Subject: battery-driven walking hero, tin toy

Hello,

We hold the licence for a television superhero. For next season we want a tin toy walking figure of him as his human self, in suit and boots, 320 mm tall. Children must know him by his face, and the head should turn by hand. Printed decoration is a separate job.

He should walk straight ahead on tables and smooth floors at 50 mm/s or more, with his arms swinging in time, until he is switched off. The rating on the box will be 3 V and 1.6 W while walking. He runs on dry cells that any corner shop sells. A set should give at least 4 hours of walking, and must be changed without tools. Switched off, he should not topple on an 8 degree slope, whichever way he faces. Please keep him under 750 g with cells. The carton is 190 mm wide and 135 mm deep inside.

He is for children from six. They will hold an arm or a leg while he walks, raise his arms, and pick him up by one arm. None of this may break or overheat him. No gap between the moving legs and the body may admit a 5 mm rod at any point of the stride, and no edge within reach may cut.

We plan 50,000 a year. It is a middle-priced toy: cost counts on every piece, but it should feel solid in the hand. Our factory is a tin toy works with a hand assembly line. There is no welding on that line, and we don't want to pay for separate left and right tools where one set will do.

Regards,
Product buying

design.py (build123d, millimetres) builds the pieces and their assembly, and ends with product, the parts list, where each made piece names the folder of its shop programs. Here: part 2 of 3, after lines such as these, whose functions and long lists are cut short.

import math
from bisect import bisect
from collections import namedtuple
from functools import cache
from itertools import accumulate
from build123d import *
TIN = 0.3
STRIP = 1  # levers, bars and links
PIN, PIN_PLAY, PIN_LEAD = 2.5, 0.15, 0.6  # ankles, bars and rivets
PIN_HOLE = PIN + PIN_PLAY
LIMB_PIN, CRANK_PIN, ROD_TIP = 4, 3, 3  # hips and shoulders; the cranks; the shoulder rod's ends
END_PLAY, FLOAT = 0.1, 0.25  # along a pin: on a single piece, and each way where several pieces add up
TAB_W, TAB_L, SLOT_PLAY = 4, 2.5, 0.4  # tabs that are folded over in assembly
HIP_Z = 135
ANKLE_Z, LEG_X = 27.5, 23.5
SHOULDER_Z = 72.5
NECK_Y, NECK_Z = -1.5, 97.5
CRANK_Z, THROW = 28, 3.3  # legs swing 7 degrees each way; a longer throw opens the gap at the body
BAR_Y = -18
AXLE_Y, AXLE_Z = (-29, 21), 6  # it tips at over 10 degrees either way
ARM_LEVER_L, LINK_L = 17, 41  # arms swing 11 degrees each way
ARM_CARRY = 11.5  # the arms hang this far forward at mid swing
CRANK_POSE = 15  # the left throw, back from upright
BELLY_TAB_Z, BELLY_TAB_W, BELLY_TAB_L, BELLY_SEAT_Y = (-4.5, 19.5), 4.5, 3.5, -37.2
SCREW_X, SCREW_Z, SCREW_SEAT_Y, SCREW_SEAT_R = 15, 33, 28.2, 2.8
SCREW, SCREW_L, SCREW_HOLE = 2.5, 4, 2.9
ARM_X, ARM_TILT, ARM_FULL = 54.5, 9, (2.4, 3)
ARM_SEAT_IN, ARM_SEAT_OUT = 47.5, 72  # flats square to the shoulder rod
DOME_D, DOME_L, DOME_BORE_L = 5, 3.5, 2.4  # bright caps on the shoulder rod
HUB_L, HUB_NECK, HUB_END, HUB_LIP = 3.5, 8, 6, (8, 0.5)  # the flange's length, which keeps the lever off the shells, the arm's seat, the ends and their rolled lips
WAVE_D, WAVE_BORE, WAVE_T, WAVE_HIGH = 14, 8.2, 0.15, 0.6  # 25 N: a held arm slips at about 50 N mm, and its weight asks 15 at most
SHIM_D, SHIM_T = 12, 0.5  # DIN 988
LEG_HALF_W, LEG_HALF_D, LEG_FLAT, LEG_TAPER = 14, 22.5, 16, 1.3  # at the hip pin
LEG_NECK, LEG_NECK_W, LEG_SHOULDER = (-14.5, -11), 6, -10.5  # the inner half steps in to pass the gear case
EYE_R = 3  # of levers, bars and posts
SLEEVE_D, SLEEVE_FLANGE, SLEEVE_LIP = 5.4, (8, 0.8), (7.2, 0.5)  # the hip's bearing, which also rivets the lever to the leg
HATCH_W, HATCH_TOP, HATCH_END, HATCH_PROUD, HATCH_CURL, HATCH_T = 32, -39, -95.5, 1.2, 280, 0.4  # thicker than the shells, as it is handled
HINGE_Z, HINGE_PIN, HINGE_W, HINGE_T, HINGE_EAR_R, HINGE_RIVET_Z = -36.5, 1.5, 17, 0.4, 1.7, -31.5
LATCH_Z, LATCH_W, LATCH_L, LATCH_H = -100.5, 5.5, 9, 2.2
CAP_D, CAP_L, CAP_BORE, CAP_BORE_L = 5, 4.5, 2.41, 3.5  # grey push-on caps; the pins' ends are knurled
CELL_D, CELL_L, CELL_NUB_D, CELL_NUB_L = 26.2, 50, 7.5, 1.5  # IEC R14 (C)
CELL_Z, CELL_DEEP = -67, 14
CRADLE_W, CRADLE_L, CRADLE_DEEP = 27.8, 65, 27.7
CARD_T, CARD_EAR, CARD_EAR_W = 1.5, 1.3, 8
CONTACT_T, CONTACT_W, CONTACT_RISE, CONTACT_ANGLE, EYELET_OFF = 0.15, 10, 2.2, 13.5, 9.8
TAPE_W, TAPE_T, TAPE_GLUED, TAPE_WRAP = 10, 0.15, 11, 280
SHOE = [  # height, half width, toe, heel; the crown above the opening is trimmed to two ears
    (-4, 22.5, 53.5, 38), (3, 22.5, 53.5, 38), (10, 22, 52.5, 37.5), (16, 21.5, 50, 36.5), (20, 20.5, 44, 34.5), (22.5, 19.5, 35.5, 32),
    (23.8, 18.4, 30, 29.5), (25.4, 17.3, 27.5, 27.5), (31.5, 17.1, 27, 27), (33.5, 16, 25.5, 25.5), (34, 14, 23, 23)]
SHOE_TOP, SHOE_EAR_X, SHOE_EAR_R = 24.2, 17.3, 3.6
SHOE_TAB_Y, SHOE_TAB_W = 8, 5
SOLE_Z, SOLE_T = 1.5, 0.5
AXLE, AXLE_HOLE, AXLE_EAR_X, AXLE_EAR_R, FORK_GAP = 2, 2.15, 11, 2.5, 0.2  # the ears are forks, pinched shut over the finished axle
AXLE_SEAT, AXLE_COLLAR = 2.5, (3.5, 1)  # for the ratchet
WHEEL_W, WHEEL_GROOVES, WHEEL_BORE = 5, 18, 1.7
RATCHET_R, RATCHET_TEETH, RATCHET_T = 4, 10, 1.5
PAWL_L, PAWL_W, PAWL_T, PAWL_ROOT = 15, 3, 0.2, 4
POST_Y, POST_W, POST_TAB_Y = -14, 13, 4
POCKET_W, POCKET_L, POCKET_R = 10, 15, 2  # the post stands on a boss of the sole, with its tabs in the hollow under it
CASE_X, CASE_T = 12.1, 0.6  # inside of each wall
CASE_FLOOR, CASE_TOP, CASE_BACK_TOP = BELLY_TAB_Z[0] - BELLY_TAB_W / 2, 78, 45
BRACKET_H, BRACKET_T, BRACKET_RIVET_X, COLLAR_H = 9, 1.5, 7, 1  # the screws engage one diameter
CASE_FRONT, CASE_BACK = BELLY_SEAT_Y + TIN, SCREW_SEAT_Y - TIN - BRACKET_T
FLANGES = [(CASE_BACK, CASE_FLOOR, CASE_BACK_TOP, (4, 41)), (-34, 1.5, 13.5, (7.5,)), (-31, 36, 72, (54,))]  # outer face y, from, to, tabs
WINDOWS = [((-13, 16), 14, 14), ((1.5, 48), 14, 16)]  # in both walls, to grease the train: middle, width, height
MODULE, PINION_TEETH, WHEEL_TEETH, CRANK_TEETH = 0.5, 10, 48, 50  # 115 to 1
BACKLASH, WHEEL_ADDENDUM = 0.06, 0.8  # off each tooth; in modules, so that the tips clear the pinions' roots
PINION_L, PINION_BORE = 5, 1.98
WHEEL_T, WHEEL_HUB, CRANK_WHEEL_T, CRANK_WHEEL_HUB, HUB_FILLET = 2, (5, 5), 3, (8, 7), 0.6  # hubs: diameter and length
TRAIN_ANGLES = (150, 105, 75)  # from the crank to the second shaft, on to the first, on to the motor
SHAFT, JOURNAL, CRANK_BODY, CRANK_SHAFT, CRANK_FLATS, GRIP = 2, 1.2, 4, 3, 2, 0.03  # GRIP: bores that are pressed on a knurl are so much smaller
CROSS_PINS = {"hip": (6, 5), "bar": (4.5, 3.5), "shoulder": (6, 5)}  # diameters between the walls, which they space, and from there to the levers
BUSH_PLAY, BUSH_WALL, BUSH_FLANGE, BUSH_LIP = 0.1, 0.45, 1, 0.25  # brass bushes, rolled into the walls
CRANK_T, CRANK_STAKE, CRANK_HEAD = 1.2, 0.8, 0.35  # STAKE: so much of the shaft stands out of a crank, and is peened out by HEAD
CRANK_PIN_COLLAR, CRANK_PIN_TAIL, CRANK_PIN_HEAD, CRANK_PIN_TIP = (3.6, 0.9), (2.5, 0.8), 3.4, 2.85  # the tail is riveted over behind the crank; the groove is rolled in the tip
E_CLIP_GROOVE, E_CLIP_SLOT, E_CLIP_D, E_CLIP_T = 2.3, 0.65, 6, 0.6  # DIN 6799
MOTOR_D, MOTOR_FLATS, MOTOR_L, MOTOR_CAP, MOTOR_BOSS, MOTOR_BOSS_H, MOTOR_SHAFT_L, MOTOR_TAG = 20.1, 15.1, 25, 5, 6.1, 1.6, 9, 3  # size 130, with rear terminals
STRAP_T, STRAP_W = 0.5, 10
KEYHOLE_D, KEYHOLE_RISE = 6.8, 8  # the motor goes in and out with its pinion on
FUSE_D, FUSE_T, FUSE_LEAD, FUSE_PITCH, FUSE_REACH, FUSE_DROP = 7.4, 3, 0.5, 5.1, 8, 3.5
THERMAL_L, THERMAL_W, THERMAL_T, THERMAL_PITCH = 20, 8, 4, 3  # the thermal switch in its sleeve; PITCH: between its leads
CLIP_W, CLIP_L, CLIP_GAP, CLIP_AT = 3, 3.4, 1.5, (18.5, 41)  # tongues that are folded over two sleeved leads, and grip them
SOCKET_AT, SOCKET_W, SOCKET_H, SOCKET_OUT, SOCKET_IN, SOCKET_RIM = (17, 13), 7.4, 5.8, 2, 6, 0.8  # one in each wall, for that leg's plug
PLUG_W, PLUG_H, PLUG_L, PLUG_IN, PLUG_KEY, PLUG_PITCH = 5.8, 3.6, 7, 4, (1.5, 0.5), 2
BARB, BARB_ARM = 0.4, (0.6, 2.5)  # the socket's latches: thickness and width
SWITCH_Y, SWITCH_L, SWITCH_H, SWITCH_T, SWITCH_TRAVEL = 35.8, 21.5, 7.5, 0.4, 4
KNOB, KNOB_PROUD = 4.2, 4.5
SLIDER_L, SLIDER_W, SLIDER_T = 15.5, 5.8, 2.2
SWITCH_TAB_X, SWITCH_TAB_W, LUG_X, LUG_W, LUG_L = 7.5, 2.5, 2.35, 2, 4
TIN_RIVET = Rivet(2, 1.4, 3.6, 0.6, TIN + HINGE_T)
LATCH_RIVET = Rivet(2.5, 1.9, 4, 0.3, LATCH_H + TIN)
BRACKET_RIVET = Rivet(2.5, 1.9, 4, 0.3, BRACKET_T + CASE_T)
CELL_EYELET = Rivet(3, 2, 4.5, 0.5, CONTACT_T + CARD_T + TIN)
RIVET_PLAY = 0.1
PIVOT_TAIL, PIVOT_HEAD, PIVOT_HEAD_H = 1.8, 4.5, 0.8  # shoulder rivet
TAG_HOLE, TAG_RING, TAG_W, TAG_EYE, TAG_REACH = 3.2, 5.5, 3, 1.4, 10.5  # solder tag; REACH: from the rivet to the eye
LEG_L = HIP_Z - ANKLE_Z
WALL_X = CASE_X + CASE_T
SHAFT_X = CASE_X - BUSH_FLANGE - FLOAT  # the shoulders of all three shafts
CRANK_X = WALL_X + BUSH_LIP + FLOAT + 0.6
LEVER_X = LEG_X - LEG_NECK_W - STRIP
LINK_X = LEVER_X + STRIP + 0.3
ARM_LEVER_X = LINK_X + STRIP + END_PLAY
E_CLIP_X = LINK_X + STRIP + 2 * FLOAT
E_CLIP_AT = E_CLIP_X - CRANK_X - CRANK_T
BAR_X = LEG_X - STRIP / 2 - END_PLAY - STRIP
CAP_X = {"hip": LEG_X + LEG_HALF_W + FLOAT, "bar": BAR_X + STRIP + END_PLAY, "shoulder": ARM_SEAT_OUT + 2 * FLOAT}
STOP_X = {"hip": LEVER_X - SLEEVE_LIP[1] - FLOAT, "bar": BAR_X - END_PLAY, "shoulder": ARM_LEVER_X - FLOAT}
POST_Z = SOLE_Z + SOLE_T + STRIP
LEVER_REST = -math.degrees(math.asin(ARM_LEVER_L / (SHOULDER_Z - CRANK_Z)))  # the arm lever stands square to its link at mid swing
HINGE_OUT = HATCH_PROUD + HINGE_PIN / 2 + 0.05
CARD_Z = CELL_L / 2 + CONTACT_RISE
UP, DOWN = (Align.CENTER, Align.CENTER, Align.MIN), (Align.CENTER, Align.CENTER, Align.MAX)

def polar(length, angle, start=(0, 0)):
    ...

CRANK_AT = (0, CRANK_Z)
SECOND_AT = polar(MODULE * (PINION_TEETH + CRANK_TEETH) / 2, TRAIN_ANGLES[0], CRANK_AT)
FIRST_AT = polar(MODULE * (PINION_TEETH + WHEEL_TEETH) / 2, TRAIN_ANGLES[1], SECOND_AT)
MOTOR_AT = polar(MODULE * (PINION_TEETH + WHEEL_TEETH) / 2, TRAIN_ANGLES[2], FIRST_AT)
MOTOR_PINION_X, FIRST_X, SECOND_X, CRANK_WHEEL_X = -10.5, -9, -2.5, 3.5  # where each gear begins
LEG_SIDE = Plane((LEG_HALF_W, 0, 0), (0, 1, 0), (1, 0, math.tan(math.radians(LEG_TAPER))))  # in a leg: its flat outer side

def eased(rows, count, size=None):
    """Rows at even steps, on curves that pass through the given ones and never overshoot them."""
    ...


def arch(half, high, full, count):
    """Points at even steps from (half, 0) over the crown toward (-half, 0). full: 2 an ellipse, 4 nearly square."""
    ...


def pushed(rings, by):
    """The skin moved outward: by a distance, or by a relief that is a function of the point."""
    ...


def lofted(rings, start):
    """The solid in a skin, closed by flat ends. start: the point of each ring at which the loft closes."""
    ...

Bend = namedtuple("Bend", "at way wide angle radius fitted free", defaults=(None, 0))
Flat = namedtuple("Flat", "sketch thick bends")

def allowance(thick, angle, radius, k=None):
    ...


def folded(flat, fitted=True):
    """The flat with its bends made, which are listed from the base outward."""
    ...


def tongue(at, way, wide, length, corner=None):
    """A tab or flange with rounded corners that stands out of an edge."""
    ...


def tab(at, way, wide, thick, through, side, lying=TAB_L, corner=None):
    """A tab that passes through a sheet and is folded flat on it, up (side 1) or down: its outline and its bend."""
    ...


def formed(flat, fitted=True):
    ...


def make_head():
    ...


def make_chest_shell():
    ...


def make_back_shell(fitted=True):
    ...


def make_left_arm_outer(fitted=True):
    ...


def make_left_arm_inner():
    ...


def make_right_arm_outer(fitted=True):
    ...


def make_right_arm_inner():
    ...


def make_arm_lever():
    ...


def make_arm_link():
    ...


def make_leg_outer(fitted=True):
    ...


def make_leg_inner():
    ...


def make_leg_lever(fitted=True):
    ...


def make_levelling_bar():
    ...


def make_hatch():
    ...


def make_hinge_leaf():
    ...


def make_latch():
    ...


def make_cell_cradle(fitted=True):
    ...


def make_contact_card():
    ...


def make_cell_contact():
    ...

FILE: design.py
def make_pull_tape():
    """Origin in the middle of the cell. One end is glued to the cradle; the other lies on the cell's front, and lifts it out."""
    radius = CRADLE_W / 2 - TIN
    with BuildPart() as tape:
        with BuildSketch(Plane.XY):
            with Locations((TAPE_T / 2 - radius, 0)):
                Rectangle(TAPE_T, TAPE_W)
        end = tape.pending_faces[0]
        extrude(amount=TAPE_GLUED)
        revolve(end, Axis((0, 0, 0), (0, -1, 0)), TAPE_WRAP)
    return tape.part


# ======== Feet: origin on the floor under the ankle pin
def shoe_ring(half, toe, heel):
    side = [(half, LEG_FLAT * (k / 4 - 1)) for k in range(8)]
    ring = side + [(x, LEG_FLAT + y) for x, y in arch(half, heel - LEG_FLAT, 2.2, 18)]
    return ring + [(-x, -y) for x, y in side] + [(-x, -LEG_FLAT - y) for x, y in arch(half, toe - LEG_FLAT, 2.6, 22)]


@cache
def shoe_form(inset):
    return lofted(pushed([[(x, y, z) for x, y in shoe_ring(*sizes)] for z, *sizes in eased(SHOE, 44)], -inset), 17)


def shoe_profile(fitted=True):
    """The shoe from the side, with its ears and the tabs for the sole."""
    rim = SOLE_Z + SOLE_T
    with BuildSketch(Plane.YZ) as side:
        with Locations((0, rim)):
            Rectangle(120, SHOE_TOP - rim, align=(Align.CENTER, Align.MIN))
        with Locations((0, SHOE_TOP)):
            Trapezoid(2 * SHOE_EAR_R + 2.4, ANKLE_Z + 0.8 - SHOE_TOP, 72.5, align=(Align.CENTER, Align.MIN))
        with Locations((0, ANKLE_Z)):
            Circle(SHOE_EAR_R)
        with Locations((SHOE_TAB_Y, rim), (-SHOE_TAB_Y, rim)):
            Rectangle(SHOE_TAB_W, SOLE_T + TIN + TAB_L * (not fitted), align=(Align.CENTER, Align.MAX))
    return side.sketch


def make_shoe(fitted=True):
    with BuildPart() as shoe:
        add(shoe_form(0))
        add(shoe_form(TIN), mode=Mode.SUBTRACT)
        extrude(shoe_profile(fitted), 30, both=True, mode=Mode.INTERSECT)
        with Locations(Plane.YZ * Pos(0, ANKLE_Z)):
            Hole(PIN_HOLE / 2)
        if fitted:
            with Locations((0, 0, SOLE_Z)):
                with GridLocations(2 * (SHOE[0][1] - TIN) - TAB_L + 0.1, 2 * SHOE_TAB_Y, 2, 2):
                    Box(TAB_L + 0.1, SHOE_TAB_W, TIN, align=DOWN)
    return shoe.part


def post_slots():
    with BuildSketch() as slots:
        with Locations((0, POST_Y + POST_TAB_Y), (0, POST_Y - POST_TAB_Y)):
            Rectangle(STRIP + SLOT_PLAY, TAB_W + SLOT_PLAY)
    return slots.sketch


def sole_flat(fitted=True):
    root, bore = AXLE_EAR_X - 2 * SOLE_T, AXLE_HOLE / 2
    eye = root + allowance(SOLE_T, 90, SOLE_T) + AXLE_Z - SOLE_Z - 2 * SOLE_T
    horn = (math.pi * (AXLE_EAR_R + bore) / 2 - FORK_GAP) / 2
    with BuildSketch() as flat:
        with BuildLine():
            Spline(*shoe_ring(*SHOE[0][1:]), periodic=True)
        make_face()
        with GridLocations(2 * SHOE[0][1], 2 * SHOE_TAB_Y, 2, 2):
            Rectangle(2 * TIN + 0.1, SHOE_TAB_W + SLOT_PLAY, mode=Mode.SUBTRACT)
        add(post_slots(), mode=Mode.SUBTRACT)
        for y in AXLE_Y:
            with Locations((root + 3.5, y), (-root - 3.5, y)):  # wheel windows; the axle's ears are bent up out of them
                RectangleRounded(10, 10.5, 0.5, mode=Mode.SUBTRACT)
            with Locations((0, y)):
                if fitted:
                    SlotCenterToCenter(2 * eye, 2 * AXLE_EAR_R)
                else:
                    RectangleRounded(2 * (eye + horn), 2 * AXLE_EAR_R, 0.5)
            for side in (1, -1):
                with Locations((side * eye, y)):
                    Circle(bore, mode=Mode.SUBTRACT)
                with Locations((side * (eye + AXLE_EAR_R * 0.6), y)):
                    Rectangle(1.2 * AXLE_EAR_R, FORK_GAP if fitted else AXLE_HOLE, mode=Mode.SUBTRACT)
            with Locations((0, y - 1.5)):
                RectangleRounded(PAWL_W + 1.5, 10, 0.5, mode=Mode.SUBTRACT)
            with Locations((0, y - PAWL_L)):
                Circle((TIN_RIVET.d + RIVET_PLAY) / 2, mode=Mode.SUBTRACT)
    return Flat(flat.sketch, SOLE_T, [Bend((side * root, y), 90 - 90 * side, 2 * AXLE_EAR_R, 90, SOLE_T) for y in AXLE_Y for side in (1, -1)])


def make_sole(fitted=True):
    with BuildPart() as sole:
        add(folded(sole_flat(fitted)))
        for foot, mode in ((SOLE_T, Mode.ADD), (0, Mode.SUBTRACT)):  # the boss, and the hollow under it
            for z, grow in ((foot, STRIP), (foot + STRIP, 0)):
                with BuildSketch(Plane.XY.offset(z)):
                    with Locations((0, POST_Y)):
                        RectangleRounded(POCKET_W + 2 * grow, POCKET_L + 2 * grow, POCKET_R + grow)
            loft(mode=mode)
        extrude(post_slots(), SOLE_T + STRIP, mode=Mode.SUBTRACT)
    return sole.part


def post_flat():
    """Stands on the sole and carries the lower end of the levelling bar."""
    high, ahead = ANKLE_Z - POST_Z, BAR_Y - POST_Y
    tabs, bends = zip(*[tab((side * POST_TAB_Y, 0), -90, TAB_W, STRIP, SOLE_T, side) for side in (1, -1)])
    with BuildSketch() as flat:
        Polygon((-POST_W / 2, 0), (POST_W / 2, 0), (POST_W / 2, 3), (ahead + EYE_R, high), (ahead - EYE_R, high), (-POST_W / 2, 3), align=None)
        add(list(tabs))
        with Locations((ahead, high)):
            Circle(EYE_R)
            Circle((PIVOT_TAIL + RIVET_PLAY) / 2, mode=Mode.SUBTRACT)
    return Flat(flat.sketch, STRIP, bends)


def make_bar_post(fitted=True):
    return formed(post_flat(), fitted)


RATCHET_ROOT = RATCHET_R * math.cos(2 * math.pi / RATCHET_TEETH)


def ratchet_flat():
    corners = [polar(r, -90 + 360 * k / RATCHET_TEETH) for k in range(RATCHET_TEETH) for r in (RATCHET_ROOT, RATCHET_R)]
    with BuildSketch() as flat:
        Polygon(*corners, align=None)
        Circle((AXLE_SEAT - GRIP) / 2, mode=Mode.SUBTRACT)
    return Flat(flat.sketch, RATCHET_T, [])


def make_ratchet():
    return formed(ratchet_flat())


def pawl_flat():
    """Its tip stands under the ratchet, just short of a tooth."""
    reach, rise = PAWL_L - PAWL_ROOT - 0.1, AXLE_Z - RATCHET_ROOT - SOLE_Z - SOLE_T - PAWL_T
    with BuildSketch() as flat:
        RectangleRounded(6, 6, 1.5)
        add(tongue((0, 0), 0, PAWL_W, PAWL_ROOT + math.hypot(reach, rise), 0.2))
        Circle((TIN_RIVET.d + RIVET_PLAY) / 2, mode=Mode.SUBTRACT)
    return Flat(flat.sketch, PAWL_T, [Bend((PAWL_ROOT, 0), 0, PAWL_W, math.degrees(math.atan2(rise, reach)), 1, free=2)])


def make_pawl():
    return formed(pawl_flat())


def make_wheel():
    with BuildPart() as wheel:
        with BuildSketch():
            Circle(AXLE_Z)
            with PolarLocations(AXLE_Z + 0.1, WHEEL_GROOVES):
                Circle(0.4, mode=Mode.SUBTRACT)
            Circle(WHEEL_BORE / 2, mode=Mode.SUBTRACT)
        extrude(amount=WHEEL_W)
    return wheel.part


# ======== Gear case: drawn from the figure's left, origin on the hip pin
def wall_holes():
    with BuildSketch() as holes:
        for name, at in (("hip", (0, 0)), ("bar", (BAR_Y, 0)), ("shoulder", (0, SHOULDER_Z))):
            with Locations(at):
                Circle((CROSS_PINS[name][1] + RIVET_PLAY) / 2)
        with Locations(SOCKET_AT):
            Rectangle(SOCKET_W + END_PLAY, SOCKET_H + END_PLAY)
        for at, *size in WINDOWS:
            with Locations(at):
                RectangleRounded(*size, 4)
        for at, shaft in ((CRANK_AT, CRANK_SHAFT), (SECOND_AT, JOURNAL), (FIRST_AT, JOURNAL)):
            with Locations(at):
                Circle((shaft + BUSH_PLAY + RIVET_PLAY / 2) / 2 + BUSH_WALL)
    return holes.sketch


def wall_outline(back, notch=()):
    """The outline that frame and cover share; the frame's flanges begin a bend inside the cover's edges."""
    upper = FLANGES[2][0] + CASE_BACK - back
    with BuildSketch() as outline:
        Polygon((CASE_FRONT, CASE_FLOOR), (back, CASE_FLOOR), (back, CASE_BACK_TOP), (6, CASE_TOP), (upper, CASE_TOP), (upper, 29), (CASE_FRONT, 24), *notch, align=None)
        fillet(outline.vertices().group_by(Axis.Y)[-1], 3)
    return outline.sketch


def belly_tabs(side):
    return zip(*[tab((CASE_FRONT, z), 180, BELLY_TAB_W, CASE_T, TIN, side, BELLY_TAB_L, BELLY_TAB_W / 2 - 0.05) for z in BELLY_TAB_Z])


def lead_clip(at, way, side):
    """A tongue that is lanced from a wall and folded back over two leads: the cut round it, and its bend."""
    radius = CLIP_GAP / 2
    length = allowance(CASE_T, 180, radius, 0.5) + CLIP_L
    with BuildSketch() as cut:
        with Locations(Location((*at, 0), way)):
            Rectangle(length + 1, CLIP_W + 2, align=(Align.MIN, Align.CENTER))
        add(tongue(at, way, CLIP_W, length), mode=Mode.SUBTRACT)
    return cut.sketch, Bend(at, way, CLIP_W, 90 * side, CASE_T, (180 * side, radius))


def frame_flat():
    """The right wall, with three flanges that reach across to the cover."""
    t, (y_low, z0, z1, _) = CASE_T, FLANGES[1]
    bend = allowance(t, 90, t)
    across = lambda x: bend + x + CASE_X - t  # from a flange's root to that x
    notch = [(CASE_FRONT, z1 + 2), (y_low + 2 * t, z1 + 2), (y_low + 2 * t, z0 - 2), (CASE_FRONT, z0 - 2)]
    tabs, folds = map(list, belly_tabs(1))
    cut, clip = lead_clip(CLIP_AT, 180, 1)
    bends = []
    with BuildSketch() as flat:
        add(wall_outline(CASE_BACK - 2 * t, notch))
        for y, low, high, tab_zs in FLANGES:
            way, root = (0, y - 2 * t) if y > 0 else (180, y + 2 * t)
            add(tongue((root, (low + high) / 2), way, high - low, across(CASE_X), 0.5))
            bends.append(Bend((root, (low + high) / 2), way, high - low, 90, t))
            for z in tab_zs:
                tip, fold = tab(polar(across(CASE_X), way, (root, z)), way, TAB_W, t, t, 1)
                tabs.append(tip)
                folds.append(fold)
        add(tabs)
        add([wall_holes(), cut], mode=Mode.SUBTRACT)
        with Locations(MOTOR_AT):
            Circle(MOTOR_BOSS / 2 + 0.05, mode=Mode.SUBTRACT)
            Rectangle(SHAFT + 0.6, KEYHOLE_RISE, align=(Align.CENTER, Align.MIN), mode=Mode.SUBTRACT)
            with Locations((0, KEYHOLE_RISE)):
                Circle(KEYHOLE_D / 2, mode=Mode.SUBTRACT)
            with GridLocations(MOTOR_FLATS + END_PLAY + STRAP_T, 0, 2, 1):
                Rectangle(STRAP_T + SLOT_PLAY, TAB_W + SLOT_PLAY, mode=Mode.SUBTRACT)
        back = CASE_BACK - 2 * t
        with Locations([(back + across(side * BRACKET_RIVET_X), SCREW_Z) for side in (1, -1)]):
            Circle((BRACKET_RIVET.d + RIVET_PLAY) / 2, mode=Mode.SUBTRACT)
        with Locations((back + across(0), 0)):  # for the switch's lugs and tabs
            RectangleRounded(2 * LUG_X + 4, LUG_W + 3, 1, mode=Mode.SUBTRACT)
            with GridLocations(2 * SWITCH_TAB_X, SWITCH_H - SWITCH_T, 2, 2):
                Rectangle(SWITCH_TAB_W + SLOT_PLAY, SWITCH_T + SLOT_PLAY, mode=Mode.SUBTRACT)
    return Flat(flat.sketch, t, [*bends, clip, *folds])


def make_gear_frame(fitted=True):
    return formed(frame_flat(), fitted)


def cover_flat():
    tabs, folds = belly_tabs(-1)
    with BuildSketch() as flat:
        add([wall_outline(CASE_BACK), *tabs])
        add(wall_holes(), mode=Mode.SUBTRACT)
        with Locations((CASE_BACK, SCREW_Z)):  # lets a screw's collar pass
            RectangleRounded(2 * COLLAR_H + 0.6, SCREW + BRACKET_T + 0.6, 0.5, mode=Mode.SUBTRACT)
        with Locations([(y - math.copysign(CASE_T / 2, y), z) for y, _, _, tab_zs in FLANGES for z in tab_zs]):
            Rectangle(CASE_T + SLOT_PLAY, TAB_W + SLOT_PLAY, mode=Mode.SUBTRACT)
    return Flat(flat.sketch, CASE_T, folds)


def make_gear_cover(fitted=True):
    return formed(cover_flat(), fitted)


def bracket_flat():
    with BuildSketch() as flat:
        SlotCenterToCenter(2 * SCREW_X, BRACKET_H)
        with GridLocations(2 * BRACKET_RIVET_X, 0, 2, 1):
            Circle((BRACKET_RIVET.d + RIVET_PLAY) / 2, mode=Mode.SUBTRACT)
    return Flat(flat.sketch, BRACKET_T, [])


def make_screw_bracket():
    with BuildPart() as bracket:
        add(folded(bracket_flat(), True))
        with GridLocations(2 * SCREW_X, 0, 2, 1):  # drawn collars, tapped M2.5
            Cylinder((SCREW + BRACKET_T) / 2, BRACKET_T + COLLAR_H, align=UP)
            Hole(SCREW / 2)
    return bracket.part


def strap_flat():
    """Holds the motor by its flats and its rear boss."""
    t, root = STRAP_T, (MOTOR_FLATS + END_PLAY) / 2 - STRAP_T
    edge = root + allowance(t, 90, t) + MOTOR_L - t
    tabs, folds = zip(*[tab(polar(edge, way), way, TAB_W, t, CASE_T, -1) for way in (0, 180)])
    with BuildSketch() as flat:
        RectangleRounded(2 * edge, STRAP_W, 0.5)
        add(list(tabs))
        Circle(MOTOR_BOSS / 2 + 0.1, mode=Mode.SUBTRACT)
    return Flat(flat.sketch, t, [*(Bend(polar(root, way), way, STRAP_W, 90, t) for way in (0, 180)), *folds])


def make_motor_strap(fitted=True):
    return formed(strap_flat(), fitted)


# ======== Gears and cranks
def gear(teeth, addendum):
    """Involute teeth of 20 degrees, the first on x."""
    pitch, pressure = MODULE * teeth / 2, math.radians(20)
    base, tip, root = pitch * math.cos(pressure), pitch + addendum * MODULE, pitch - 1.25 * MODULE
    involute = lambda a: math.tan(a) - a
    half = (MODULE * math.pi / 2 - BACKLASH) / (2 * pitch) + involute(pressure)
    start = max(base, root)
    flank = [(r, math.degrees(half - involute(math.acos(base / r)))) for r in (start, (2 * start + tip) / 3, tip)]
    with BuildSketch() as wheel:
        with BuildLine():
            for at in (360 * k / teeth for k in range(teeth)):
                for side in (1, -1):
                    ThreePointArc(*[polar(r, at + side * a) for r, a in flank])
                Line(*[polar(tip, at + side * flank[-1][1]) for side in (1, -1)])
                left, right = at + flank[0][1], at + 360 / teeth - flank[0][1]
                Polyline(*dict.fromkeys([polar(start, left), polar(root, left), polar(root, right), polar(start, right)]))
        make_face()
    return wheel.sketch


def moulded_wheel(teeth, thick, hub, shaft):
    with BuildPart() as wheel:
        extrude(gear(teeth, WHEEL_ADDENDUM), thick, dir=(0, 0, 1))
        with BuildSketch(Plane.XY.offset(thick)):
            Circle(hub[0] / 2)
        extrude(amount=hub[1] - thick, taper=1)
        fillet(wheel.faces().sort_by(Axis.Z).filter_by(Plane.XY)[1].inner_wires()[0].edges(), HUB_FILLET)
        Hole(shaft / 2 - GRIP)
        chamfer(wheel.edges().filter_by(GeomType.CIRCLE).group_by(Axis.Z)[-1].sort_by(SortBy.RADIUS)[0], 0.3)
    return wheel.part


def make_gear_wheel():
    return moulded_wheel(WHEEL_TEETH, WHEEL_T, WHEEL_HUB, SHAFT)


def make_crank_wheel():
    return moulded_wheel(CRANK_TEETH, CRANK_WHEEL_T, CRANK_WHEEL_HUB, CRANK_BODY)


def double_flat(grow=0):
    """The ends of the crank shaft, which key the cranks half a turn apart."""
    with BuildSketch() as section:
        Circle(CRANK_SHAFT / 2 + grow)
        Rectangle(CRANK_FLATS + 2 * grow, 2 * CRANK_SHAFT, mode=Mode.INTERSECT)
    return section.sketch


def crank_flat():
    with BuildSketch() as flat:
        with Locations((THROW / 2, 0)):
            SlotCenterToCenter(THROW, 7)
        add(double_flat(), mode=Mode.SUBTRACT)
        with Locations((THROW, 0)):
            Circle((CRANK_PIN_TAIL[0] + RIVET_PLAY / 2) / 2, mode=Mode.SUBTRACT)
    return Flat(flat.sketch, CRANK_T, [])


def make_crank():
    return formed(crank_flat())


# ======== Pins, shafts and rivets: each is a profile of (radius, z) turned about z
def turned(profile):
    with BuildPart() as piece:
        with BuildSketch(Plane.XZ):
            with BuildLine():
                Polyline(*profile, close=True)
            make_face()
        revolve(axis=Axis.Z)
    return piece.part


def dome(d, high, z=0):
    """A domed head from its rim to the axis."""
    return [(d / 2 * c, z + high * s) for c, s in (polar(1, a) for a in range(0, 90, 10))] + [(0, z + high)]


def tip(d, z, way, lead=0.2):
    """A chamfered end, from the axis outward; way: along z into the piece."""
    return [(0, z), (d / 2 - lead, z), (d / 2, z + way * lead)]


def both_ways(half):
    return half + [(r, -z) for r, z in half[::-1]]


def upset(area, length, head):
    """How high a head of this diameter is that is peened from so much shank."""
    return area * length / (math.pi * head**2 / 4)


def countershaft_profile():
    return both_ways([*tip(JOURNAL, -WALL_X - 1, 1), (JOURNAL / 2, -SHAFT_X), (SHAFT / 2 - 0.1, -SHAFT_X), (SHAFT / 2, 0.3 - SHAFT_X)])


def axle_profile():
    """The ratchet slips over one end, and is pressed on its seat up to the collar."""
    end, seat, (collar, long) = AXLE_EAR_X + 2 * END_PLAY + WHEEL_W, RATCHET_T / 2, AXLE_COLLAR
    return [*tip(AXLE, -end, 1, 0.3), (AXLE / 2, -seat - long), (collar / 2, -seat - long), (collar / 2, -seat), (AXLE_SEAT / 2, -seat),
            (AXLE_SEAT / 2, seat), (AXLE / 2, seat + 0.6), *tip(AXLE, end, -1, 0.3)[::-1]]


def crank_pin_profile(fitted=True, grooved=True):
    """Origin under its collar."""
    (tail, proud), (collar, high), r = CRANK_PIN_TAIL, CRANK_PIN_COLLAR, CRANK_PIN_TIP / 2
    start, end = E_CLIP_AT, E_CLIP_AT + E_CLIP_SLOT
    groove = [(r, start), (E_CLIP_GROOVE / 2, start), (E_CLIP_GROOVE / 2, end), (r, end)] * grooved
    return [*peened(tail, -CRANK_T, proud, CRANK_PIN_HEAD, fitted), (tail / 2, 0), (collar / 2, 0), (collar / 2, high), (CRANK_PIN / 2, high),
            (CRANK_PIN / 2, start - FLOAT), (r, start - END_PLAY), *groove, *tip(CRANK_PIN_TIP, end + 1.6, -1, PIN_LEAD)[::-1]]


def rolled(d, lip, z, way, fitted):
    """A hollow end on the limb pin, from its bore outward: standing out beyond z, or rolled over to a lip."""
    bore, (wide, high) = (LIMB_PIN + PIN_PLAY) / 2, lip
    end = z + way * high * (1 if fitted else (wide**2 / 4 - bore**2) / (d**2 / 4 - bore**2))
    mouth = [(bore, end - way * 0.3), (bore + 0.3, end)]
    return [*mouth, (wide / 2, end), (wide / 2, z), (d / 2, z)] if fitted else [*mouth, (d / 2, end)]


def arm_hub_profile(fitted=True):
    """Origin on the flange's outer face, which drives the arm by friction. One end holds the lever, the other the washers."""
    seat = TIN + WAVE_HIGH
    return [*rolled(HUB_END, HUB_LIP, -HUB_L - STRIP, -1, fitted), (HUB_END / 2, -HUB_L), (WAVE_D / 2, -HUB_L), (WAVE_D / 2, 0), (HUB_NECK / 2, 0),
            (HUB_NECK / 2, seat), (HUB_END / 2, seat), *rolled(HUB_END, HUB_LIP, seat + SHIM_T, 1, fitted)[::-1]]


def leg_spacer_profile(fitted=True):
    """Origin under its flange, inside the leg. It reaches across to the outer wall, and passes the cap's thrust to the lever."""
    (flange, high), end = SLEEVE_FLANGE, LEG_NECK_W + LEG_HALF_W - 2 * TIN - END_PLAY
    return [*rolled(SLEEVE_D, SLEEVE_LIP, -TIN - STRIP, -1, fitted), (SLEEVE_D / 2, 0), (flange / 2, 0), (flange / 2, high), (SLEEVE_D / 2, high),
            (SLEEVE_D / 2, end), ((LIMB_PIN + PIN_PLAY) / 2, end)]


def ankle_pin_profile():
    return [*tip(PIN, -2 * (SHOE_EAR_X + END_PLAY) - CAP_BORE_L, 1), (PIN / 2, 0), *dome(PIVOT_HEAD, 1.6)]


def peened(d, z, length, head, fitted):
    """A tail that ends at z: standing out by length, or peened to a head."""
    high = upset(math.pi * d**2 / 4, length, head)
    return [(0, z - high), (head / 2, z - high), (head / 2, z), (d / 2, z)] if fitted else [(0, z - length), (d / 2, z - length)]


def hinge_pin_profile(fitted=True):
    return [*peened(HINGE_PIN, -HINGE_W, 1.5, 2.4, fitted), (HINGE_PIN / 2, 0), *dome(3, 1.4)]


def pivot_profile(fitted=True):
    """A shoulder rivet, origin on its shoulder: the link turns on its body."""
    body = STRIP + 2 * END_PLAY
    return [*peened(PIVOT_TAIL, -STRIP, 1.3, 2.9, fitted), (PIVOT_TAIL / 2, 0), (PIN / 2, 0), (PIN / 2, body), *dome(PIVOT_HEAD, PIVOT_HEAD_H, body)]


def cap_profile(d, length, bore, deep):
    """A domed cap with a blind bore, origin in its mouth."""
    return [(0, deep), (bore / 2, deep), (bore / 2, 0.2), (bore / 2 + 0.2, 0), (d / 2, 0), *dome(d, d / 2.5, length - d / 2.5)]


def shoulder_cap_profile():
    return cap_profile(DOME_D, DOME_L, ROD_TIP - 2 * GRIP, DOME_BORE_L)


def bush_profile(shaft, fitted=True):
    """Origin under its flange; the end that stands out of the wall is rolled over."""
    bore = (shaft + BUSH_PLAY) / 2
    body = bore + BUSH_WALL
    lip, flange = body + BUSH_WALL, body + 1.5 * BUSH_WALL
    end = CASE_T + BUSH_LIP * (1 if fitted else (lip**2 - bore**2) / (body**2 - bore**2))
    rim = [(lip, -end), (lip, -CASE_T), (body, -CASE_T)] if fitted else [(body, -end)]
    return [(bore, -end), *rim, (body, 0), (flange, 0), (flange, BUSH_FLANGE), (bore, BUSH_FLANGE)]


def make_shaft_bush(fitted=True):
    return turned(bush_profile(JOURNAL, fitted))


def make_crank_bush(fitted=True):
    return turned(bush_profile(CRANK_SHAFT, fitted))


def make_countershaft():
    return turned(countershaft_profile())


def make_axle():
    return turned(axle_profile())


def make_crank_pin(fitted=True):
    return turned(crank_pin_profile(fitted))


def make_arm_hub(fitted=True):
    return turned(arm_hub_profile(fitted))


def make_leg_spacer(fitted=True):
    return turned(leg_spacer_profile(fitted))


def make_ankle_pin():
    return turned(ankle_pin_profile())


def make_hinge_pin(fitted=True):
    return turned(hinge_pin_profile(fitted))


def make_pivot_rivet(fitted=True):
    return turned(pivot_profile(fitted))


def make_pin_cap():
    return turned(cap_profile(CAP_D, CAP_L, CAP_BORE, CAP_BORE_L))


def make_shoulder_cap():
    return turned(shoulder_cap_profile())


def crank_shaft_profile(end):
    return both_ways([(0, -end), (CRANK_SHAFT / 2, -end), (CRANK_SHAFT / 2, -SHAFT_X), (CRANK_BODY / 2 - 0.1, -SHAFT_X), (CRANK_BODY / 2, 0.3 - SHAFT_X)])


def make_crank_shaft(fitted=True):
    end = CRANK_X + CRANK_T
    with BuildPart() as shaft:
        add(turned(crank_shaft_profile(CRANK_X)))
        extrude(double_flat(), end + CRANK_STAKE * (not fitted), both=True)
        if fitted:
            high = double_flat().area * CRANK_STAKE / double_flat(CRANK_HEAD).area
            for z in (end, -end - high):
                extrude(Pos(0, 0, z) * double_flat(CRANK_HEAD), high, dir=(0, 0, 1))
    return shaft.part


def cross_pin_profile(name):
    """Shut in between the walls by its middle; each limb stops on a shoulder, and is capped on the tip."""
    (core, seat), stop = CROSS_PINS[name], STOP_X[name]
    tip_d, end = (ROD_TIP, CAP_X[name] + DOME_BORE_L) if name == "shoulder" else (PIN, CAP_X[name] + CAP_BORE_L)
    wall = {"hip": LEG_X + LEG_HALF_W, "shoulder": ARM_SEAT_OUT}.get(name)
    journal = [(tip_d / 2, 1.5 - wall), (LIMB_PIN / 2, 3 - wall), (LIMB_PIN / 2, -stop)] if wall else [(PIN / 2, -stop)]
    return both_ways([*tip(tip_d, -end, 1, PIN_LEAD), *journal, (seat / 2 - 0.1, -stop), (seat / 2, 0.3 - stop), (seat / 2, -CASE_X), (core / 2, -CASE_X)])


def make_hip_pin():
    return turned(cross_pin_profile("hip"))


def make_bar_pin():
    return turned(cross_pin_profile("bar"))


def make_shoulder_rod():
    return turned(cross_pin_profile("shoulder"))

# ======== Bought parts
def make_switch_frame():
    """Origin in the middle of its face; z runs into the body. Its four tabs are folded behind the gear frame; contacts and detent are undrawn."""
    deep = SWITCH_Y - CASE_BACK
    with BuildPart() as frame:
        Box(SWITCH_L, SWITCH_H, deep, align=UP)
        fillet(frame.faces().sort_by(Axis.Z)[0].edges(), 2 * SWITCH_T)
        with Locations((0, 0, SWITCH_T)):
            Box(SLIDER_L + SWITCH_TRAVEL, SLIDER_W + 2 * END_PLAY, SLIDER_T + 2 * END_PLAY, align=UP, mode=Mode.SUBTRACT)
        with BuildSketch():
            RectangleRounded(KNOB + SWITCH_TRAVEL + 2, KNOB + 0.4, 1.8)
        extrude(amount=SWITCH_T, mode=Mode.SUBTRACT)
        with Locations((0, 0, deep)):
            with GridLocations(2 * LUG_X, 0, 2, 1):
                Box(SWITCH_T, LUG_W, LUG_L, align=UP)
            with GridLocations(2 * SWITCH_TAB_X, SWITCH_H - SWITCH_T, 2, 2):
                Box(SWITCH_TAB_W, SWITCH_T, CASE_T, align=UP)
        with Locations((0, 0, deep + CASE_T)):
            with GridLocations(2 * SWITCH_TAB_X, SWITCH_H - TAB_L, 2, 2):
                Box(SWITCH_TAB_W, TAB_L, SWITCH_T, align=UP)
    return frame.part


def make_switch_knob():
    """Origin on the slider's face."""
    with BuildPart() as knob:
        with BuildSketch():
            RectangleRounded(KNOB, KNOB, 0.4)
        extrude(amount=-KNOB_PROUD, taper=1)
        fillet(knob.faces().sort_by(Axis.Z)[0].edges(), 0.25)
        with BuildSketch():
            RectangleRounded(SLIDER_L, SLIDER_W, 0.5)
        extrude(amount=SLIDER_T)
    return knob.part


def make_leg_plug():
    """Origin on its front; a rib keys it."""
    with BuildPart() as plug:
        Box(PLUG_W, PLUG_H, PLUG_L, align=UP)
        chamfer(plug.faces().sort_by(Axis.Z)[0].edges(), 0.3)
        with Locations((0, PLUG_H / 2, 0.3)):
            Box(*PLUG_KEY, PLUG_L - 0.3, align=(Align.CENTER, Align.MIN, Align.MIN))
    return plug.part


def make_leg_socket():
    """Origin under its rim, on the wall. Two latches spring out behind the wall."""
    (thick, wide), edge, root = BARB_ARM, SOCKET_W / 2, 1 - SOCKET_IN
    with BuildPart() as socket:
        Box(SOCKET_W, SOCKET_H, SOCKET_IN, align=DOWN)
        with Locations((edge, 0), (-edge, 0)):
            Box(SOCKET_W - PLUG_W + 0.6, wide + 0.8, -root, align=DOWN, mode=Mode.SUBTRACT)
        Box(SOCKET_W + 2 * SOCKET_RIM, SOCKET_H + 2 * SOCKET_RIM, SOCKET_OUT, align=UP)
        with BuildSketch(Plane.XZ):
            Polygon((edge - thick, root), (edge, root), (edge, -CASE_T - 2), (edge + BARB, -CASE_T - 0.3), (edge + BARB, -CASE_T), (edge, -CASE_T),
                    (edge, -0.2), (edge - thick, -0.2), align=None)
            mirror(about=Plane.YZ)
        extrude(amount=wide / 2, both=True)
        with Locations((0, 0, SOCKET_OUT - PLUG_IN)):
            Box(PLUG_W - GRIP, PLUG_H - GRIP, PLUG_IN, align=UP, mode=Mode.SUBTRACT)  # it holds the plug by friction
            with Locations((0, PLUG_H / 2 - 0.1)):
                Box(PLUG_KEY[0] + 0.2, PLUG_KEY[1] + 0.2, PLUG_IN, align=(Align.CENTER, Align.MIN, Align.MIN), mode=Mode.SUBTRACT)
    return socket.part


def make_pinion():
    with BuildPart() as pinion:
        extrude(gear(PINION_TEETH, 1), PINION_L, dir=(0, 0, 1))
        Hole(PINION_BORE / 2)
    return pinion.part


def make_wave_washer():
    rise = (WAVE_HIGH - WAVE_T) / 2
    rims = [Edge.make_spline([(*polar(d / 2, a), rise + rise * math.cos(math.radians(3 * a))) for a in range(0, 360, 10)], periodic=True) for d in (WAVE_BORE, WAVE_D)]
    with BuildPart() as washer:
        extrude(Face.make_surface_from_curves(*rims), amount=WAVE_T, dir=(0, 0, 1))
    return washer.part


def make_shim_ring():
    with BuildPart() as ring:
        Cylinder(SHIM_D / 2, SHIM_T, align=UP)
        Hole(HUB_END / 2)
    return ring.part


def make_e_clip():
    """Its mouth opens toward x."""
    with BuildPart() as clip:
        Cylinder(E_CLIP_D / 2, E_CLIP_T, align=UP)
        Hole(E_CLIP_GROOVE / 2)
        Box(E_CLIP_D, 0.85 * E_CLIP_GROOVE, E_CLIP_T, align=(Align.MIN, Align.CENTER, Align.MIN), mode=Mode.SUBTRACT)
    return clip.part


def motor_section(width, z):
    with BuildSketch(Plane.XY.offset(z)) as outline:
        Circle(width / 2)
        Rectangle(width + 1, MOTOR_FLATS + width - MOTOR_D, mode=Mode.INTERSECT)
    return outline.sketch


MOTOR_TAG_AT, MOTOR_TAG_T = 0.33 * MOTOR_D, 0.4


def make_motor():
    with BuildPart() as motor:
        extrude(motor_section(MOTOR_D, 0), MOTOR_CAP - MOTOR_L)
        fillet(motor.faces().sort_by(Axis.Z)[-1].edges(), 0.9)
        extrude(motor_section(MOTOR_D - 1, MOTOR_CAP - MOTOR_L), -MOTOR_CAP)  # plastic end cap
        Cylinder(MOTOR_BOSS / 2, MOTOR_BOSS_H, align=UP)
        Cylinder(SHAFT / 2 + 0.02, 2 * MOTOR_BOSS_H + 2, mode=Mode.SUBTRACT)
        with Locations((0, 0, -MOTOR_L)):
            Cylinder(MOTOR_BOSS / 2, MOTOR_TAG / 2, align=DOWN)  # rear bearing
            with GridLocations(2 * MOTOR_TAG_AT, 0, 2, 1):
                Box(MOTOR_TAG_T, 0.1 * MOTOR_D, MOTOR_TAG, align=DOWN)  # terminals
    return motor.part


def make_motor_shaft():
    return turned([(0, -MOTOR_BOSS_H - 0.9), (SHAFT / 2, -MOTOR_BOSS_H - 0.9), *tip(SHAFT, MOTOR_SHAFT_L, -1)[::-1]])


def make_fuse():
    """Origin on the cell's tag, to which one lead is bent and soldered."""
    with BuildPart() as fuse:
        with Locations((FUSE_REACH, FUSE_PITCH / 2, -FUSE_DROP)):
            Cylinder(FUSE_D / 2, FUSE_T)
        fillet(fuse.edges().filter_by(GeomType.CIRCLE), 1)
        with Locations((0, 0, -FUSE_DROP), (0, FUSE_PITCH, -FUSE_DROP)):
            Cylinder(FUSE_LEAD / 2, FUSE_REACH, rotation=(0, 90, 0), align=UP)
        Box(FUSE_LEAD + 0.1, FUSE_LEAD + 0.1, FUSE_DROP + FUSE_LEAD / 2 + 0.05, align=DOWN)
        Box(1.6, 1.6, 0.8, align=DOWN)  # the joint's solder
    return fuse.part


def make_cell_fuse():
    return make_fuse()


def make_thermal_switch():
    """Origin on the motor strap, at the end without leads."""
    with BuildPart() as switch:
        Box(THERMAL_T, THERMAL_W, THERMAL_L, align=(Align.MAX, Align.CENTER, Align.MAX))
        fillet(switch.edges().filter_by(Axis.Z), 0.8)
    return switch.part


def make_cell():
    with BuildPart() as cell:
        with Locations((0, 0, -CELL_L / 2)):
            Cylinder(CELL_D / 2, CELL_L - CELL_NUB_L, align=UP)
            fillet(cell.edges().filter_by(GeomType.CIRCLE), 0.8)
            Cylinder(CELL_NUB_D / 2, CELL_L, align=UP)
    return cell.part


def make_screw():
    """ISO 7045 pan head with its cross recess."""
    with BuildPart() as screw:
        add(turned([*tip(SCREW, -SCREW_L, 1, 0.3), (SCREW / 2, 0), (SCREW, 0), *dome(2 * SCREW, 1.2, 0.9)]))
        with Locations((0, 0, 0.9)):
            Box(2.8, 0.6, 2, align=UP, mode=Mode.SUBTRACT)
            Box(0.6, 2.8, 2, align=UP, mode=Mode.SUBTRACT)
    return screw.part


def set_rivet(size, domed=False):
    """Origin under its head; the hollow end is rolled over."""
    d, bore, head, high, grip = size
    roll = (d - bore) / 2
    top = [*dome(head, high), (0, -0.2), (bore / 2, -0.4)] if domed else [(head / 2, 0), (head / 2, high), (bore / 2, high)]
    return turned([(bore / 2, -grip - roll), (0.7 * d, -grip - roll), (0.7 * d, -grip), (d / 2, -grip), (d / 2, 0), *top])


def make_tin_rivet():
    return set_rivet(TIN_RIVET, True)


def make_latch_rivet():
    return set_rivet(LATCH_RIVET)


def make_bracket_rivet():
    return set_rivet(BRACKET_RIVET)


def make_cell_eyelet():
    return set_rivet(CELL_EYELET)


def make_cell_tag():
    with BuildPart() as tag:
        with BuildSketch():
            Circle(TAG_RING / 2)
            with Locations((TAG_REACH / 2, 0)):
                SlotCenterToCenter(TAG_REACH, TAG_W)
            Circle(TAG_HOLE / 2, mode=Mode.SUBTRACT)
            with Locations((TAG_REACH, 0)):
                Circle(TAG_EYE / 2, mode=Mode.SUBTRACT)
        extrude(amount=TIN)
    return tag.part


SIDES = (1, -1)
BODY = Pos(0, 0, HIP_Z)
throw_angle = lambda side: 90 * side - CRANK_POSE
throw_at = lambda side: polar(THROW, throw_angle(side), CRANK_AT)
leg_angle = lambda side: -math.degrees(math.atan2(*throw_at(side)))
facing = lambda side: Rot(0, 0, 90 - 90 * side)


def lever_angle(side):
    y, z = throw_at(side)
    far = math.hypot(y, z - SHOULDER_Z)
    return math.degrees(math.atan2(z - SHOULDER_Z, y) + math.acos((far**2 + ARM_LEVER_L**2 - LINK_L**2) / (2 * far * ARM_LEVER_L)))


lever_tip = lambda side: polar(ARM_LEVER_L, lever_angle(side), (0, SHOULDER_Z))
link_angle = lambda side: math.degrees(math.atan2(*[b - a for a, b in zip(throw_at(side), lever_tip(side))][::-1]))


def across(x, at=(0, 0), angle=0, side=1):
    """A place on a cross axis of the body: z points to that side, x at the angle from straight back toward up."""
    return BODY * Location(Plane((side * x, *at), (0, *polar(1, angle)), (side, 0, 0)))


def meshed(angle, teeth, other_teeth, line):
    """The angle of a gear that meshes with one at this angle; line: the way from that one to it."""
    return line + 180 - 180 / other_teeth + (line - angle) * teeth / other_teeth


SECOND_ANGLE = meshed(throw_angle(1), CRANK_TEETH, PINION_TEETH, TRAIN_ANGLES[0])
FIRST_ANGLE = meshed(SECOND_ANGLE, WHEEL_TEETH, PINION_TEETH, TRAIN_ANGLES[1])
MOTOR_ANGLE = meshed(FIRST_ANGLE, WHEEL_TEETH, PINION_TEETH, TRAIN_ANGLES[2])

swung = lambda side: BODY * Pos(side * LEG_X, 0, 0) * Rot(leg_angle(side), 0, 0)
leg_at = lambda side: swung(side) * facing(side)
side_at = lambda side, z=0, out=0: leg_at(side) * Location(LEG_SIDE) * Pos(0, z, out)
foot_at = lambda side: Pos((swung(side) * Pos(0, 0, -LEG_L)).position) * Pos(0, 0, -ANKLE_Z)
on_foot = lambda side, x, y, z, way=1: foot_at(side) * Pos(0, y, z) * facing(way) * Location(Plane.YZ.offset(x))
arm_at = lambda side: BODY * Pos(side * ARM_X, 0, SHOULDER_Z) * Rot(lever_angle(side) - LEVER_REST - ARM_CARRY, 0, 0) * Rot(0, -side * ARM_TILT, 0)
card_at = lambda side, end, up=0: side_at(side, CELL_Z + end * CARD_Z, EYELET_OFF - CELL_DEEP) * Location(Plane((0, 0, 0), (0, 0, -1), (0, -end, 0))) * Pos(0, 0, up)
fuse_at = lambda side: card_at(side, 1, -CARD_T - TIN) * Pos(TAG_REACH, 0) * Rot(0, 0, -90 * side)
switch_at = lambda x=0, z=0: BODY * Location(Plane.XZ.offset(-SWITCH_Y)) * Pos(x, 0, z)
shoulder_at = lambda side, out=0: across(ARM_SEAT_IN + out, (0, SHOULDER_Z), lever_angle(side), side)
socket_at = lambda side, out=0: across(WALL_X + out, SOCKET_AT, 0, side)
terminal_at = lambda end: (1 - WALL_X - MOTOR_L - MOTOR_TAG, MOTOR_AT[0], MOTOR_AT[1] + end * (MOTOR_TAG_AT + MOTOR_TAG_T / 2))
THERMAL_AT = (-WALL_X - 0.5, MOTOR_AT[0] - (MOTOR_FLATS + END_PLAY) / 2 - STRAP_T, MOTOR_AT[1])  # on the strap's front
thermal_pole = lambda end: (THERMAL_AT[0] - THERMAL_L, THERMAL_AT[1] - THERMAL_T / 2, THERMAL_AT[2] + end * THERMAL_PITCH / 2)
ENDS = [(side, end) for side in SIDES for end in (1, -1)]  # the cards: left top, left bottom, right top, right bottom
AXLES = [(side, y) for side in SIDES for y in AXLE_Y]
OVER = Rot(180, 0, 0)

if __name__ == "__main__":
    leg_outer, leg_inner, leg_lever, bar, shoe, sole, post = make_leg_outer(), make_leg_inner(), make_leg_lever(), make_levelling_bar(), make_shoe(), make_sole(), make_bar_post()
    hatch, hinge, hinge_pin, latch, cradle, card, contact = make_hatch(), make_hinge_leaf(), make_hinge_pin(), make_latch(), make_cell_cradle(), make_contact_card(), make_cell_contact()
    axle, wheel, ratchet, pawl, ankle_pin, cap, dome_cap = make_axle(), make_wheel(), make_ratchet(), make_pawl(), make_ankle_pin(), make_pin_cap(), make_shoulder_cap()
    pinion, gear_wheel, countershaft, crank, crank_pin = make_pinion(), make_gear_wheel(), make_countershaft(), make_crank(), make_crank_pin()
    arm_lever, link, pivot, cell, screw = make_arm_lever(), make_arm_link(), make_pivot_rivet(), make_cell(), make_screw()
    tin_rivet, latch_rivet, cell_eyelet, cell_tag = make_tin_rivet(), make_latch_rivet(), make_cell_eyelet(), make_cell_tag()
    hub, wave_washer, shim, e_clip, socket, plug = make_arm_hub(), make_wave_washer(), make_shim_ring(), make_e_clip(), make_leg_socket(), make_leg_plug()
    shaft_bush, crank_bush, bracket_rivet, tape, leg_spacer = make_shaft_bush(), make_crank_bush(), make_bracket_rivet(), make_pull_tape(), make_leg_spacer()
    assembly = Compound(children=[
        BODY * make_chest_shell(),  # Chest shell-1
        BODY * make_back_shell(),  # Back shell-1
        BODY * Pos(0, NECK_Y, NECK_Z) * make_head(),  # Head-1
        *[BODY * Location(Plane.ZX.offset(SCREW_SEAT_Y)) * Pos(SCREW_Z, s * SCREW_X) * screw for s in SIDES],  # Belt screw
        across(-WALL_X) * make_gear_frame(),  # Gear frame-1
        across(CASE_X) * make_gear_cover(),  # Gear cover-1
        BODY * Location(Plane.XZ.offset(-CASE_BACK - BRACKET_T)) * Pos(0, SCREW_Z) * make_screw_bracket(),  # Screw bracket-1
        *[BODY * Location(Plane.ZX.offset(CASE_BACK + BRACKET_T)) * Pos(SCREW_Z, s * BRACKET_RIVET_X) * bracket_rivet for s in SIDES],  # Bracket rivet
        across(-WALL_X, MOTOR_AT, 90) * make_motor(),  # Motor-1
        across(-WALL_X, MOTOR_AT) * make_motor_shaft(),  # Motor shaft-1
        across(-WALL_X - MOTOR_L - STRAP_T, MOTOR_AT) * make_motor_strap(),  # Motor strap-1
        across(THERMAL_AT[0], THERMAL_AT[1:]) * make_thermal_switch(),  # Thermal switch-1
        across(MOTOR_PINION_X, MOTOR_AT, MOTOR_ANGLE) * pinion,  # Pinion-1
        across(FIRST_X + WHEEL_HUB[1], FIRST_AT, FIRST_ANGLE) * pinion,  # Pinion-2
        across(SECOND_X + WHEEL_HUB[1], SECOND_AT, SECOND_ANGLE) * pinion,  # Pinion-3
        across(FIRST_X, FIRST_AT, FIRST_ANGLE) * gear_wheel,  # Gear wheel-1
        across(SECOND_X, SECOND_AT, SECOND_ANGLE) * gear_wheel,  # Gear wheel-2
        *[across(0, at) * countershaft for at in (FIRST_AT, SECOND_AT)],  # Countershaft
        *[across(CASE_X, at, 0, s) * OVER * shaft_bush for s in SIDES for at in (FIRST_AT, SECOND_AT)],  # Shaft bush
        *[across(CASE_X, CRANK_AT, 0, s) * OVER * crank_bush for s in SIDES],  # Crank bush
        across(CRANK_WHEEL_X, CRANK_AT, throw_angle(1)) * make_crank_wheel(),  # Crank wheel-1
        across(0, CRANK_AT, throw_angle(1)) * make_crank_shaft(),  # Crank shaft-1
        *[across(CRANK_X, CRANK_AT, throw_angle(s), s) * crank for s in SIDES],  # Crank
        *[across(CRANK_X + CRANK_T, throw_at(s), 0, s) * crank_pin for s in SIDES],  # Crank pin
        across(0) * make_hip_pin(),  # Hip pin-1
        across(0, (BAR_Y, 0)) * make_bar_pin(),  # Bar pin-1
        across(0, (0, SHOULDER_Z)) * make_shoulder_rod(),  # Shoulder rod-1
        *[across(LEVER_X + STRIP + TIN, (0, 0), 0, s) * leg_spacer for s in SIDES],  # Leg spacer
        *[across(E_CLIP_X, throw_at(s), 0, s) * e_clip for s in SIDES],  # E-clip
        *[across(CAP_X["hip"], (0, 0), 0, s) * cap for s in SIDES],  # Pin cap
        *[across(CAP_X["bar"], (BAR_Y, 0), 0, s) * cap for s in SIDES],  # Pin cap
        *[on_foot(s, SHOE_EAR_X + END_PLAY, 0, ANKLE_Z, -s) * cap for s in SIDES],  # Pin cap
        *[across(CAP_X["shoulder"], (0, SHOULDER_Z), 0, s) * dome_cap for s in SIDES],  # Shoulder cap
        arm_at(1) * make_left_arm_outer(),  # Left arm outer-1
        arm_at(1) * make_left_arm_inner(),  # Left arm inner-1
        arm_at(-1) * make_right_arm_outer(),  # Right arm outer-1
        arm_at(-1) * make_right_arm_inner(),  # Right arm inner-1
        *[across(ARM_LEVER_X, (0, SHOULDER_Z), lever_angle(s), s) * arm_lever for s in SIDES],  # Arm lever
        *[shoulder_at(s) * hub for s in SIDES],  # Arm hub
        *[shoulder_at(s, TIN) * wave_washer for s in SIDES],  # Wave washer
        *[shoulder_at(s, TIN + WAVE_HIGH) * shim for s in SIDES],  # Shim ring
        *[across(LINK_X, throw_at(s), link_angle(s), s) * link for s in SIDES],  # Arm link
        *[across(ARM_LEVER_X, lever_tip(s), 0, s) * OVER * pivot for s in SIDES],  # Pivot rivet
        *[on_foot(s, STRIP / 2, BAR_Y, ANKLE_Z, -s) * pivot for s in SIDES],  # Pivot rivet
        *[leg_at(s) * leg_outer for s in SIDES],  # Leg outer
        *[swung(s) * facing(-s) * leg_inner for s in SIDES],  # Leg inner
        *[leg_at(s) * Location(Plane.YZ.offset(LEVER_X - LEG_X)) * leg_lever for s in SIDES],  # Leg lever
        *[across(BAR_X, (BAR_Y, 0), leg_angle(s), s) * bar for s in SIDES[:1]],  # Levelling bar
        *[across(BAR_X, (BAR_Y, 0), leg_angle(s) + 180, s) * bar for s in SIDES[1:]],  # Levelling bar
        *[side_at(s, HINGE_Z, HATCH_PROUD - HATCH_T) * hatch for s in SIDES],  # Hatch
        *[side_at(s, HINGE_Z, -TIN - HINGE_T) * hinge for s in SIDES],  # Hinge leaf
        *[side_at(s, HINGE_Z, HINGE_OUT) * Rot(0, -90, 0) * Pos(0, 0, HINGE_W / 2) * hinge_pin for s in SIDES],  # Hinge pin
        *[side_at(s, HINGE_RIVET_Z) * tin_rivet for s in SIDES],  # Rivet
        *[side_at(s, LATCH_Z) * latch for s in SIDES],  # Latch
        *[side_at(s, LATCH_Z, LATCH_H) * latch_rivet for s in SIDES],  # Latch rivet
        *[side_at(s, CELL_Z, -TIN - CRADLE_DEEP) * cradle for s in SIDES],  # Cell cradle
        *[card_at(s, end, -CARD_T) * card for s, end in ENDS],  # Contact card
        *[card_at(s, end) * contact for s, end in ENDS],  # Cell contact
        *[card_at(s, end, -CARD_T - TIN) * cell_tag for s, end in ENDS],  # Cell tag
        *[card_at(s, end, CONTACT_T) * cell_eyelet for s, end in ENDS],  # Cell eyelet
        fuse_at(1) * make_fuse(),  # Fuse-1
        fuse_at(-1) * make_cell_fuse(),  # Cell fuse-1
        *[side_at(s, CELL_Z, -CELL_DEEP) * tape for s in SIDES],  # Pull tape
        *[side_at(s, CELL_Z, -CELL_DEEP) * Rot(-90 * s, 0, 0) * cell for s in SIDES],  # Cell
        *[foot_at(s) * shoe for s in SIDES],  # Shoe
        *[foot_at(s) * Pos(0, 0, SOLE_Z) * sole for s in SIDES],  # Sole
        *[on_foot(s, -STRIP / 2, POST_Y, POST_Z) * post for s in SIDES],  # Bar post
        *[on_foot(s, SHOE_EAR_X + END_PLAY, 0, ANKLE_Z, s) * ankle_pin for s in SIDES],  # Ankle pin
        *[on_foot(s, 0, y, AXLE_Z) * axle for s, y in AXLES],  # Axle
        *[on_foot(s, -RATCHET_T / 2, y, AXLE_Z) * ratchet for s, y in AXLES],  # Ratchet
        *[on_foot(s, AXLE_EAR_X + 2 * END_PLAY, y, AXLE_Z, way) * wheel for s, y in AXLES for way in SIDES],  # Wheel
        *[foot_at(s) * Pos(0, y - PAWL_L, SOLE_Z + SOLE_T) * Rot(0, 0, 90) * pawl for s, y in AXLES],  # Pawl
        *[foot_at(s) * Pos(0, y - PAWL_L, SOLE_Z + SOLE_T + PAWL_T) * tin_rivet for s, y in AXLES],  # Rivet
        switch_at() * make_switch_frame(),  # Switch frame-1
        switch_at(SWITCH_TRAVEL / 2, SWITCH_T + END_PLAY) * make_switch_knob(),  # Switch knob-1
        *[socket_at(s) * socket for s in SIDES],  # Leg socket
        *[socket_at(s, SOCKET_OUT - PLUG_IN) * plug for s in SIDES],  # Leg plug
    ])

    # ======== The product
    def made(material, finish, *names, **more):
        return {name: {"folder": name.lower().replace(" ", "_"), "material": material, "finish": finish, **more} for name in names}

    def bought(name, material, finish, grams, **more):
        return {"bought": name, "material": material, "finish": finish, "grams": grams, **more}

    def copies(name, *numbers):
        return [f"{name}-{n}" for n in numbers]

    def spot(place, *point):
        return list((place * Pos(*point)).position)

    def way(place, *vector):
        return list((place * Pos(*vector)).position - place.position)

    STEEL, WIRE, SUIT, X = "steel DC01", "cold-heading steel C10C", "#c9cbcc paint", [1, 0, 0]
    COVER_BUSHES, FRAME_BUSHES = [*copies("Shaft bush", 1, 2), "Crank bush-1"], [*copies("Shaft bush", 3, 4), "Crank bush-2"]
    MOTOR, FUSES = "small brushed DC motor 130, 3 V, 12000 rpm", ["Fuse-1", "Cell fuse-1"]
    SWITCH = "slide switch SPST with detent, steel frame 21.5 x 7.5 with four tabs, 4 mm travel, red lever, 6 V 1.5 A"
    pieces = {
        **made("PVC", "#efc08a plastic", "Head"),
        **made(STEEL, SUIT, "Chest shell", "Left arm inner", "Right arm inner", "Leg inner", "Hatch"),
        **made(STEEL, SUIT, "Back shell", "Left arm outer", "Right arm outer", "Leg outer", set=True),
        **made(STEEL, "#e2470f paint", "Shoe", set=True),
        **made(STEEL, "zinc steel", "Gear frame", "Gear cover", "Motor strap", "Leg lever", "Cell cradle", "Sole", "Bar post", set=True),
        **made(STEEL, "zinc steel", "Screw bracket", "Crank", "Arm lever", "Arm link", "Levelling bar", "Hinge leaf", "Ratchet"),
        **made(WIRE, "zinc steel", "Countershaft", "Hip pin", "Bar pin", "Shoulder rod", "Ankle pin", "Axle", "Shoulder cap"),
        **made(WIRE, "zinc steel", "Crank shaft", "Hinge pin", set=True),
        **made("brass C260", "brass", "Shaft bush", "Crank bush", "Crank pin", "Pivot rivet", "Leg spacer", "Arm hub", set=True),
        **made("phosphor bronze", "bronze", "Pawl", flexible=True),
        **made("stainless spring steel 301", "nickel", "Cell contact", flexible=True),
        **made("acetal (POM)", "white plastic", "Gear wheel", "Crank wheel"),
        **made("PA6", "#a9b0b0 plastic", "Pin cap", "Latch"),
        **made("rubber", "black rubber", "Wheel"),
        **made("card", "card", "Contact card"),
        "Motor": bought(MOTOR, "steel", "zinc steel", 16.6),
        "Motor shaft": bought(MOTOR, "steel", "steel", 0.27),
        "Pinion": bought("brass spur pinion, module 0.5, 10 teeth, 5 long, press fit on a 2 mm shaft", "brass", "brass", 0.65),
        "Switch frame": bought(SWITCH, "steel", "zinc steel", 2.6, set=True),
        "Switch knob": bought(SWITCH, "acetal (POM)", "#c4182a plastic", 0.35),
        "Leg socket": bought("keyed connector socket, 2 poles, 2 mm pitch, snaps into a panel, crimp contacts, 2 A", "PA6", "white plastic", 0.35),
        "Leg plug": bought("keyed connector plug, 2 poles, 2 mm pitch, crimp contacts, 2 A", "PA6", "white plastic", 0.15),
        "Cell": bought("zinc-carbon cell R14 (C), 1.5 V, 3 Ah", "steel", "#1f3f8f paint", 46),
        "Fuse": bought("resettable PTC fuse RXEF040, radial, holds 0.4 A, trips at 0.8 A", "epoxy", "#d9a821 plastic", 0.3),
        "Cell fuse": bought("resettable PTC fuse RUEF090, radial, holds 0.9 A, trips at 1.8 A", "epoxy", "#d9a821 plastic", 0.3),
        "Thermal switch": bought("bimetal thermal switch, normally closed, resets itself, 20 x 8 x 4 in its insulating sleeve, two leads at one end, temperature set by the heat test", "steel", "black plastic", 1.5),
        "Wave washer": bought("wave spring washer 8 x 14 x 0.15, for 8 mm shaft, 25 N", "spring steel", "bright steel", 0.119, flexible=True),
        "Shim ring": bought("shim ring 6 x 12 x 0.5, steel, DIN 988", "steel", "steel", 0.333),
        "E-clip": {"bought": "DIN6799 2.3"},
        "Pull tape": bought("woven ribbon 10 x 0.15, 77 long", "fabric", "#c4182a fabric", 0.1, flexible=True),
        "Belt screw": {"bought": "ISO7045 M2.5x4"},  # driven with a drop of locking lacquer
        "Rivet": bought("semi-tubular rivet 2 x 2, oval head, steel", "steel", "zinc steel", 0.06, set=True),
        "Latch rivet": bought("tubular rivet 2.5 x 0.3 x 4, DIN 7340, steel, grips 2.5", "steel", "blackened steel", 0.08, set=True),
        "Bracket rivet": bought("tubular rivet 2.5 x 0.3 x 3.5, DIN 7340, steel, grips 2.1", "steel", "zinc steel", 0.07, set=True),
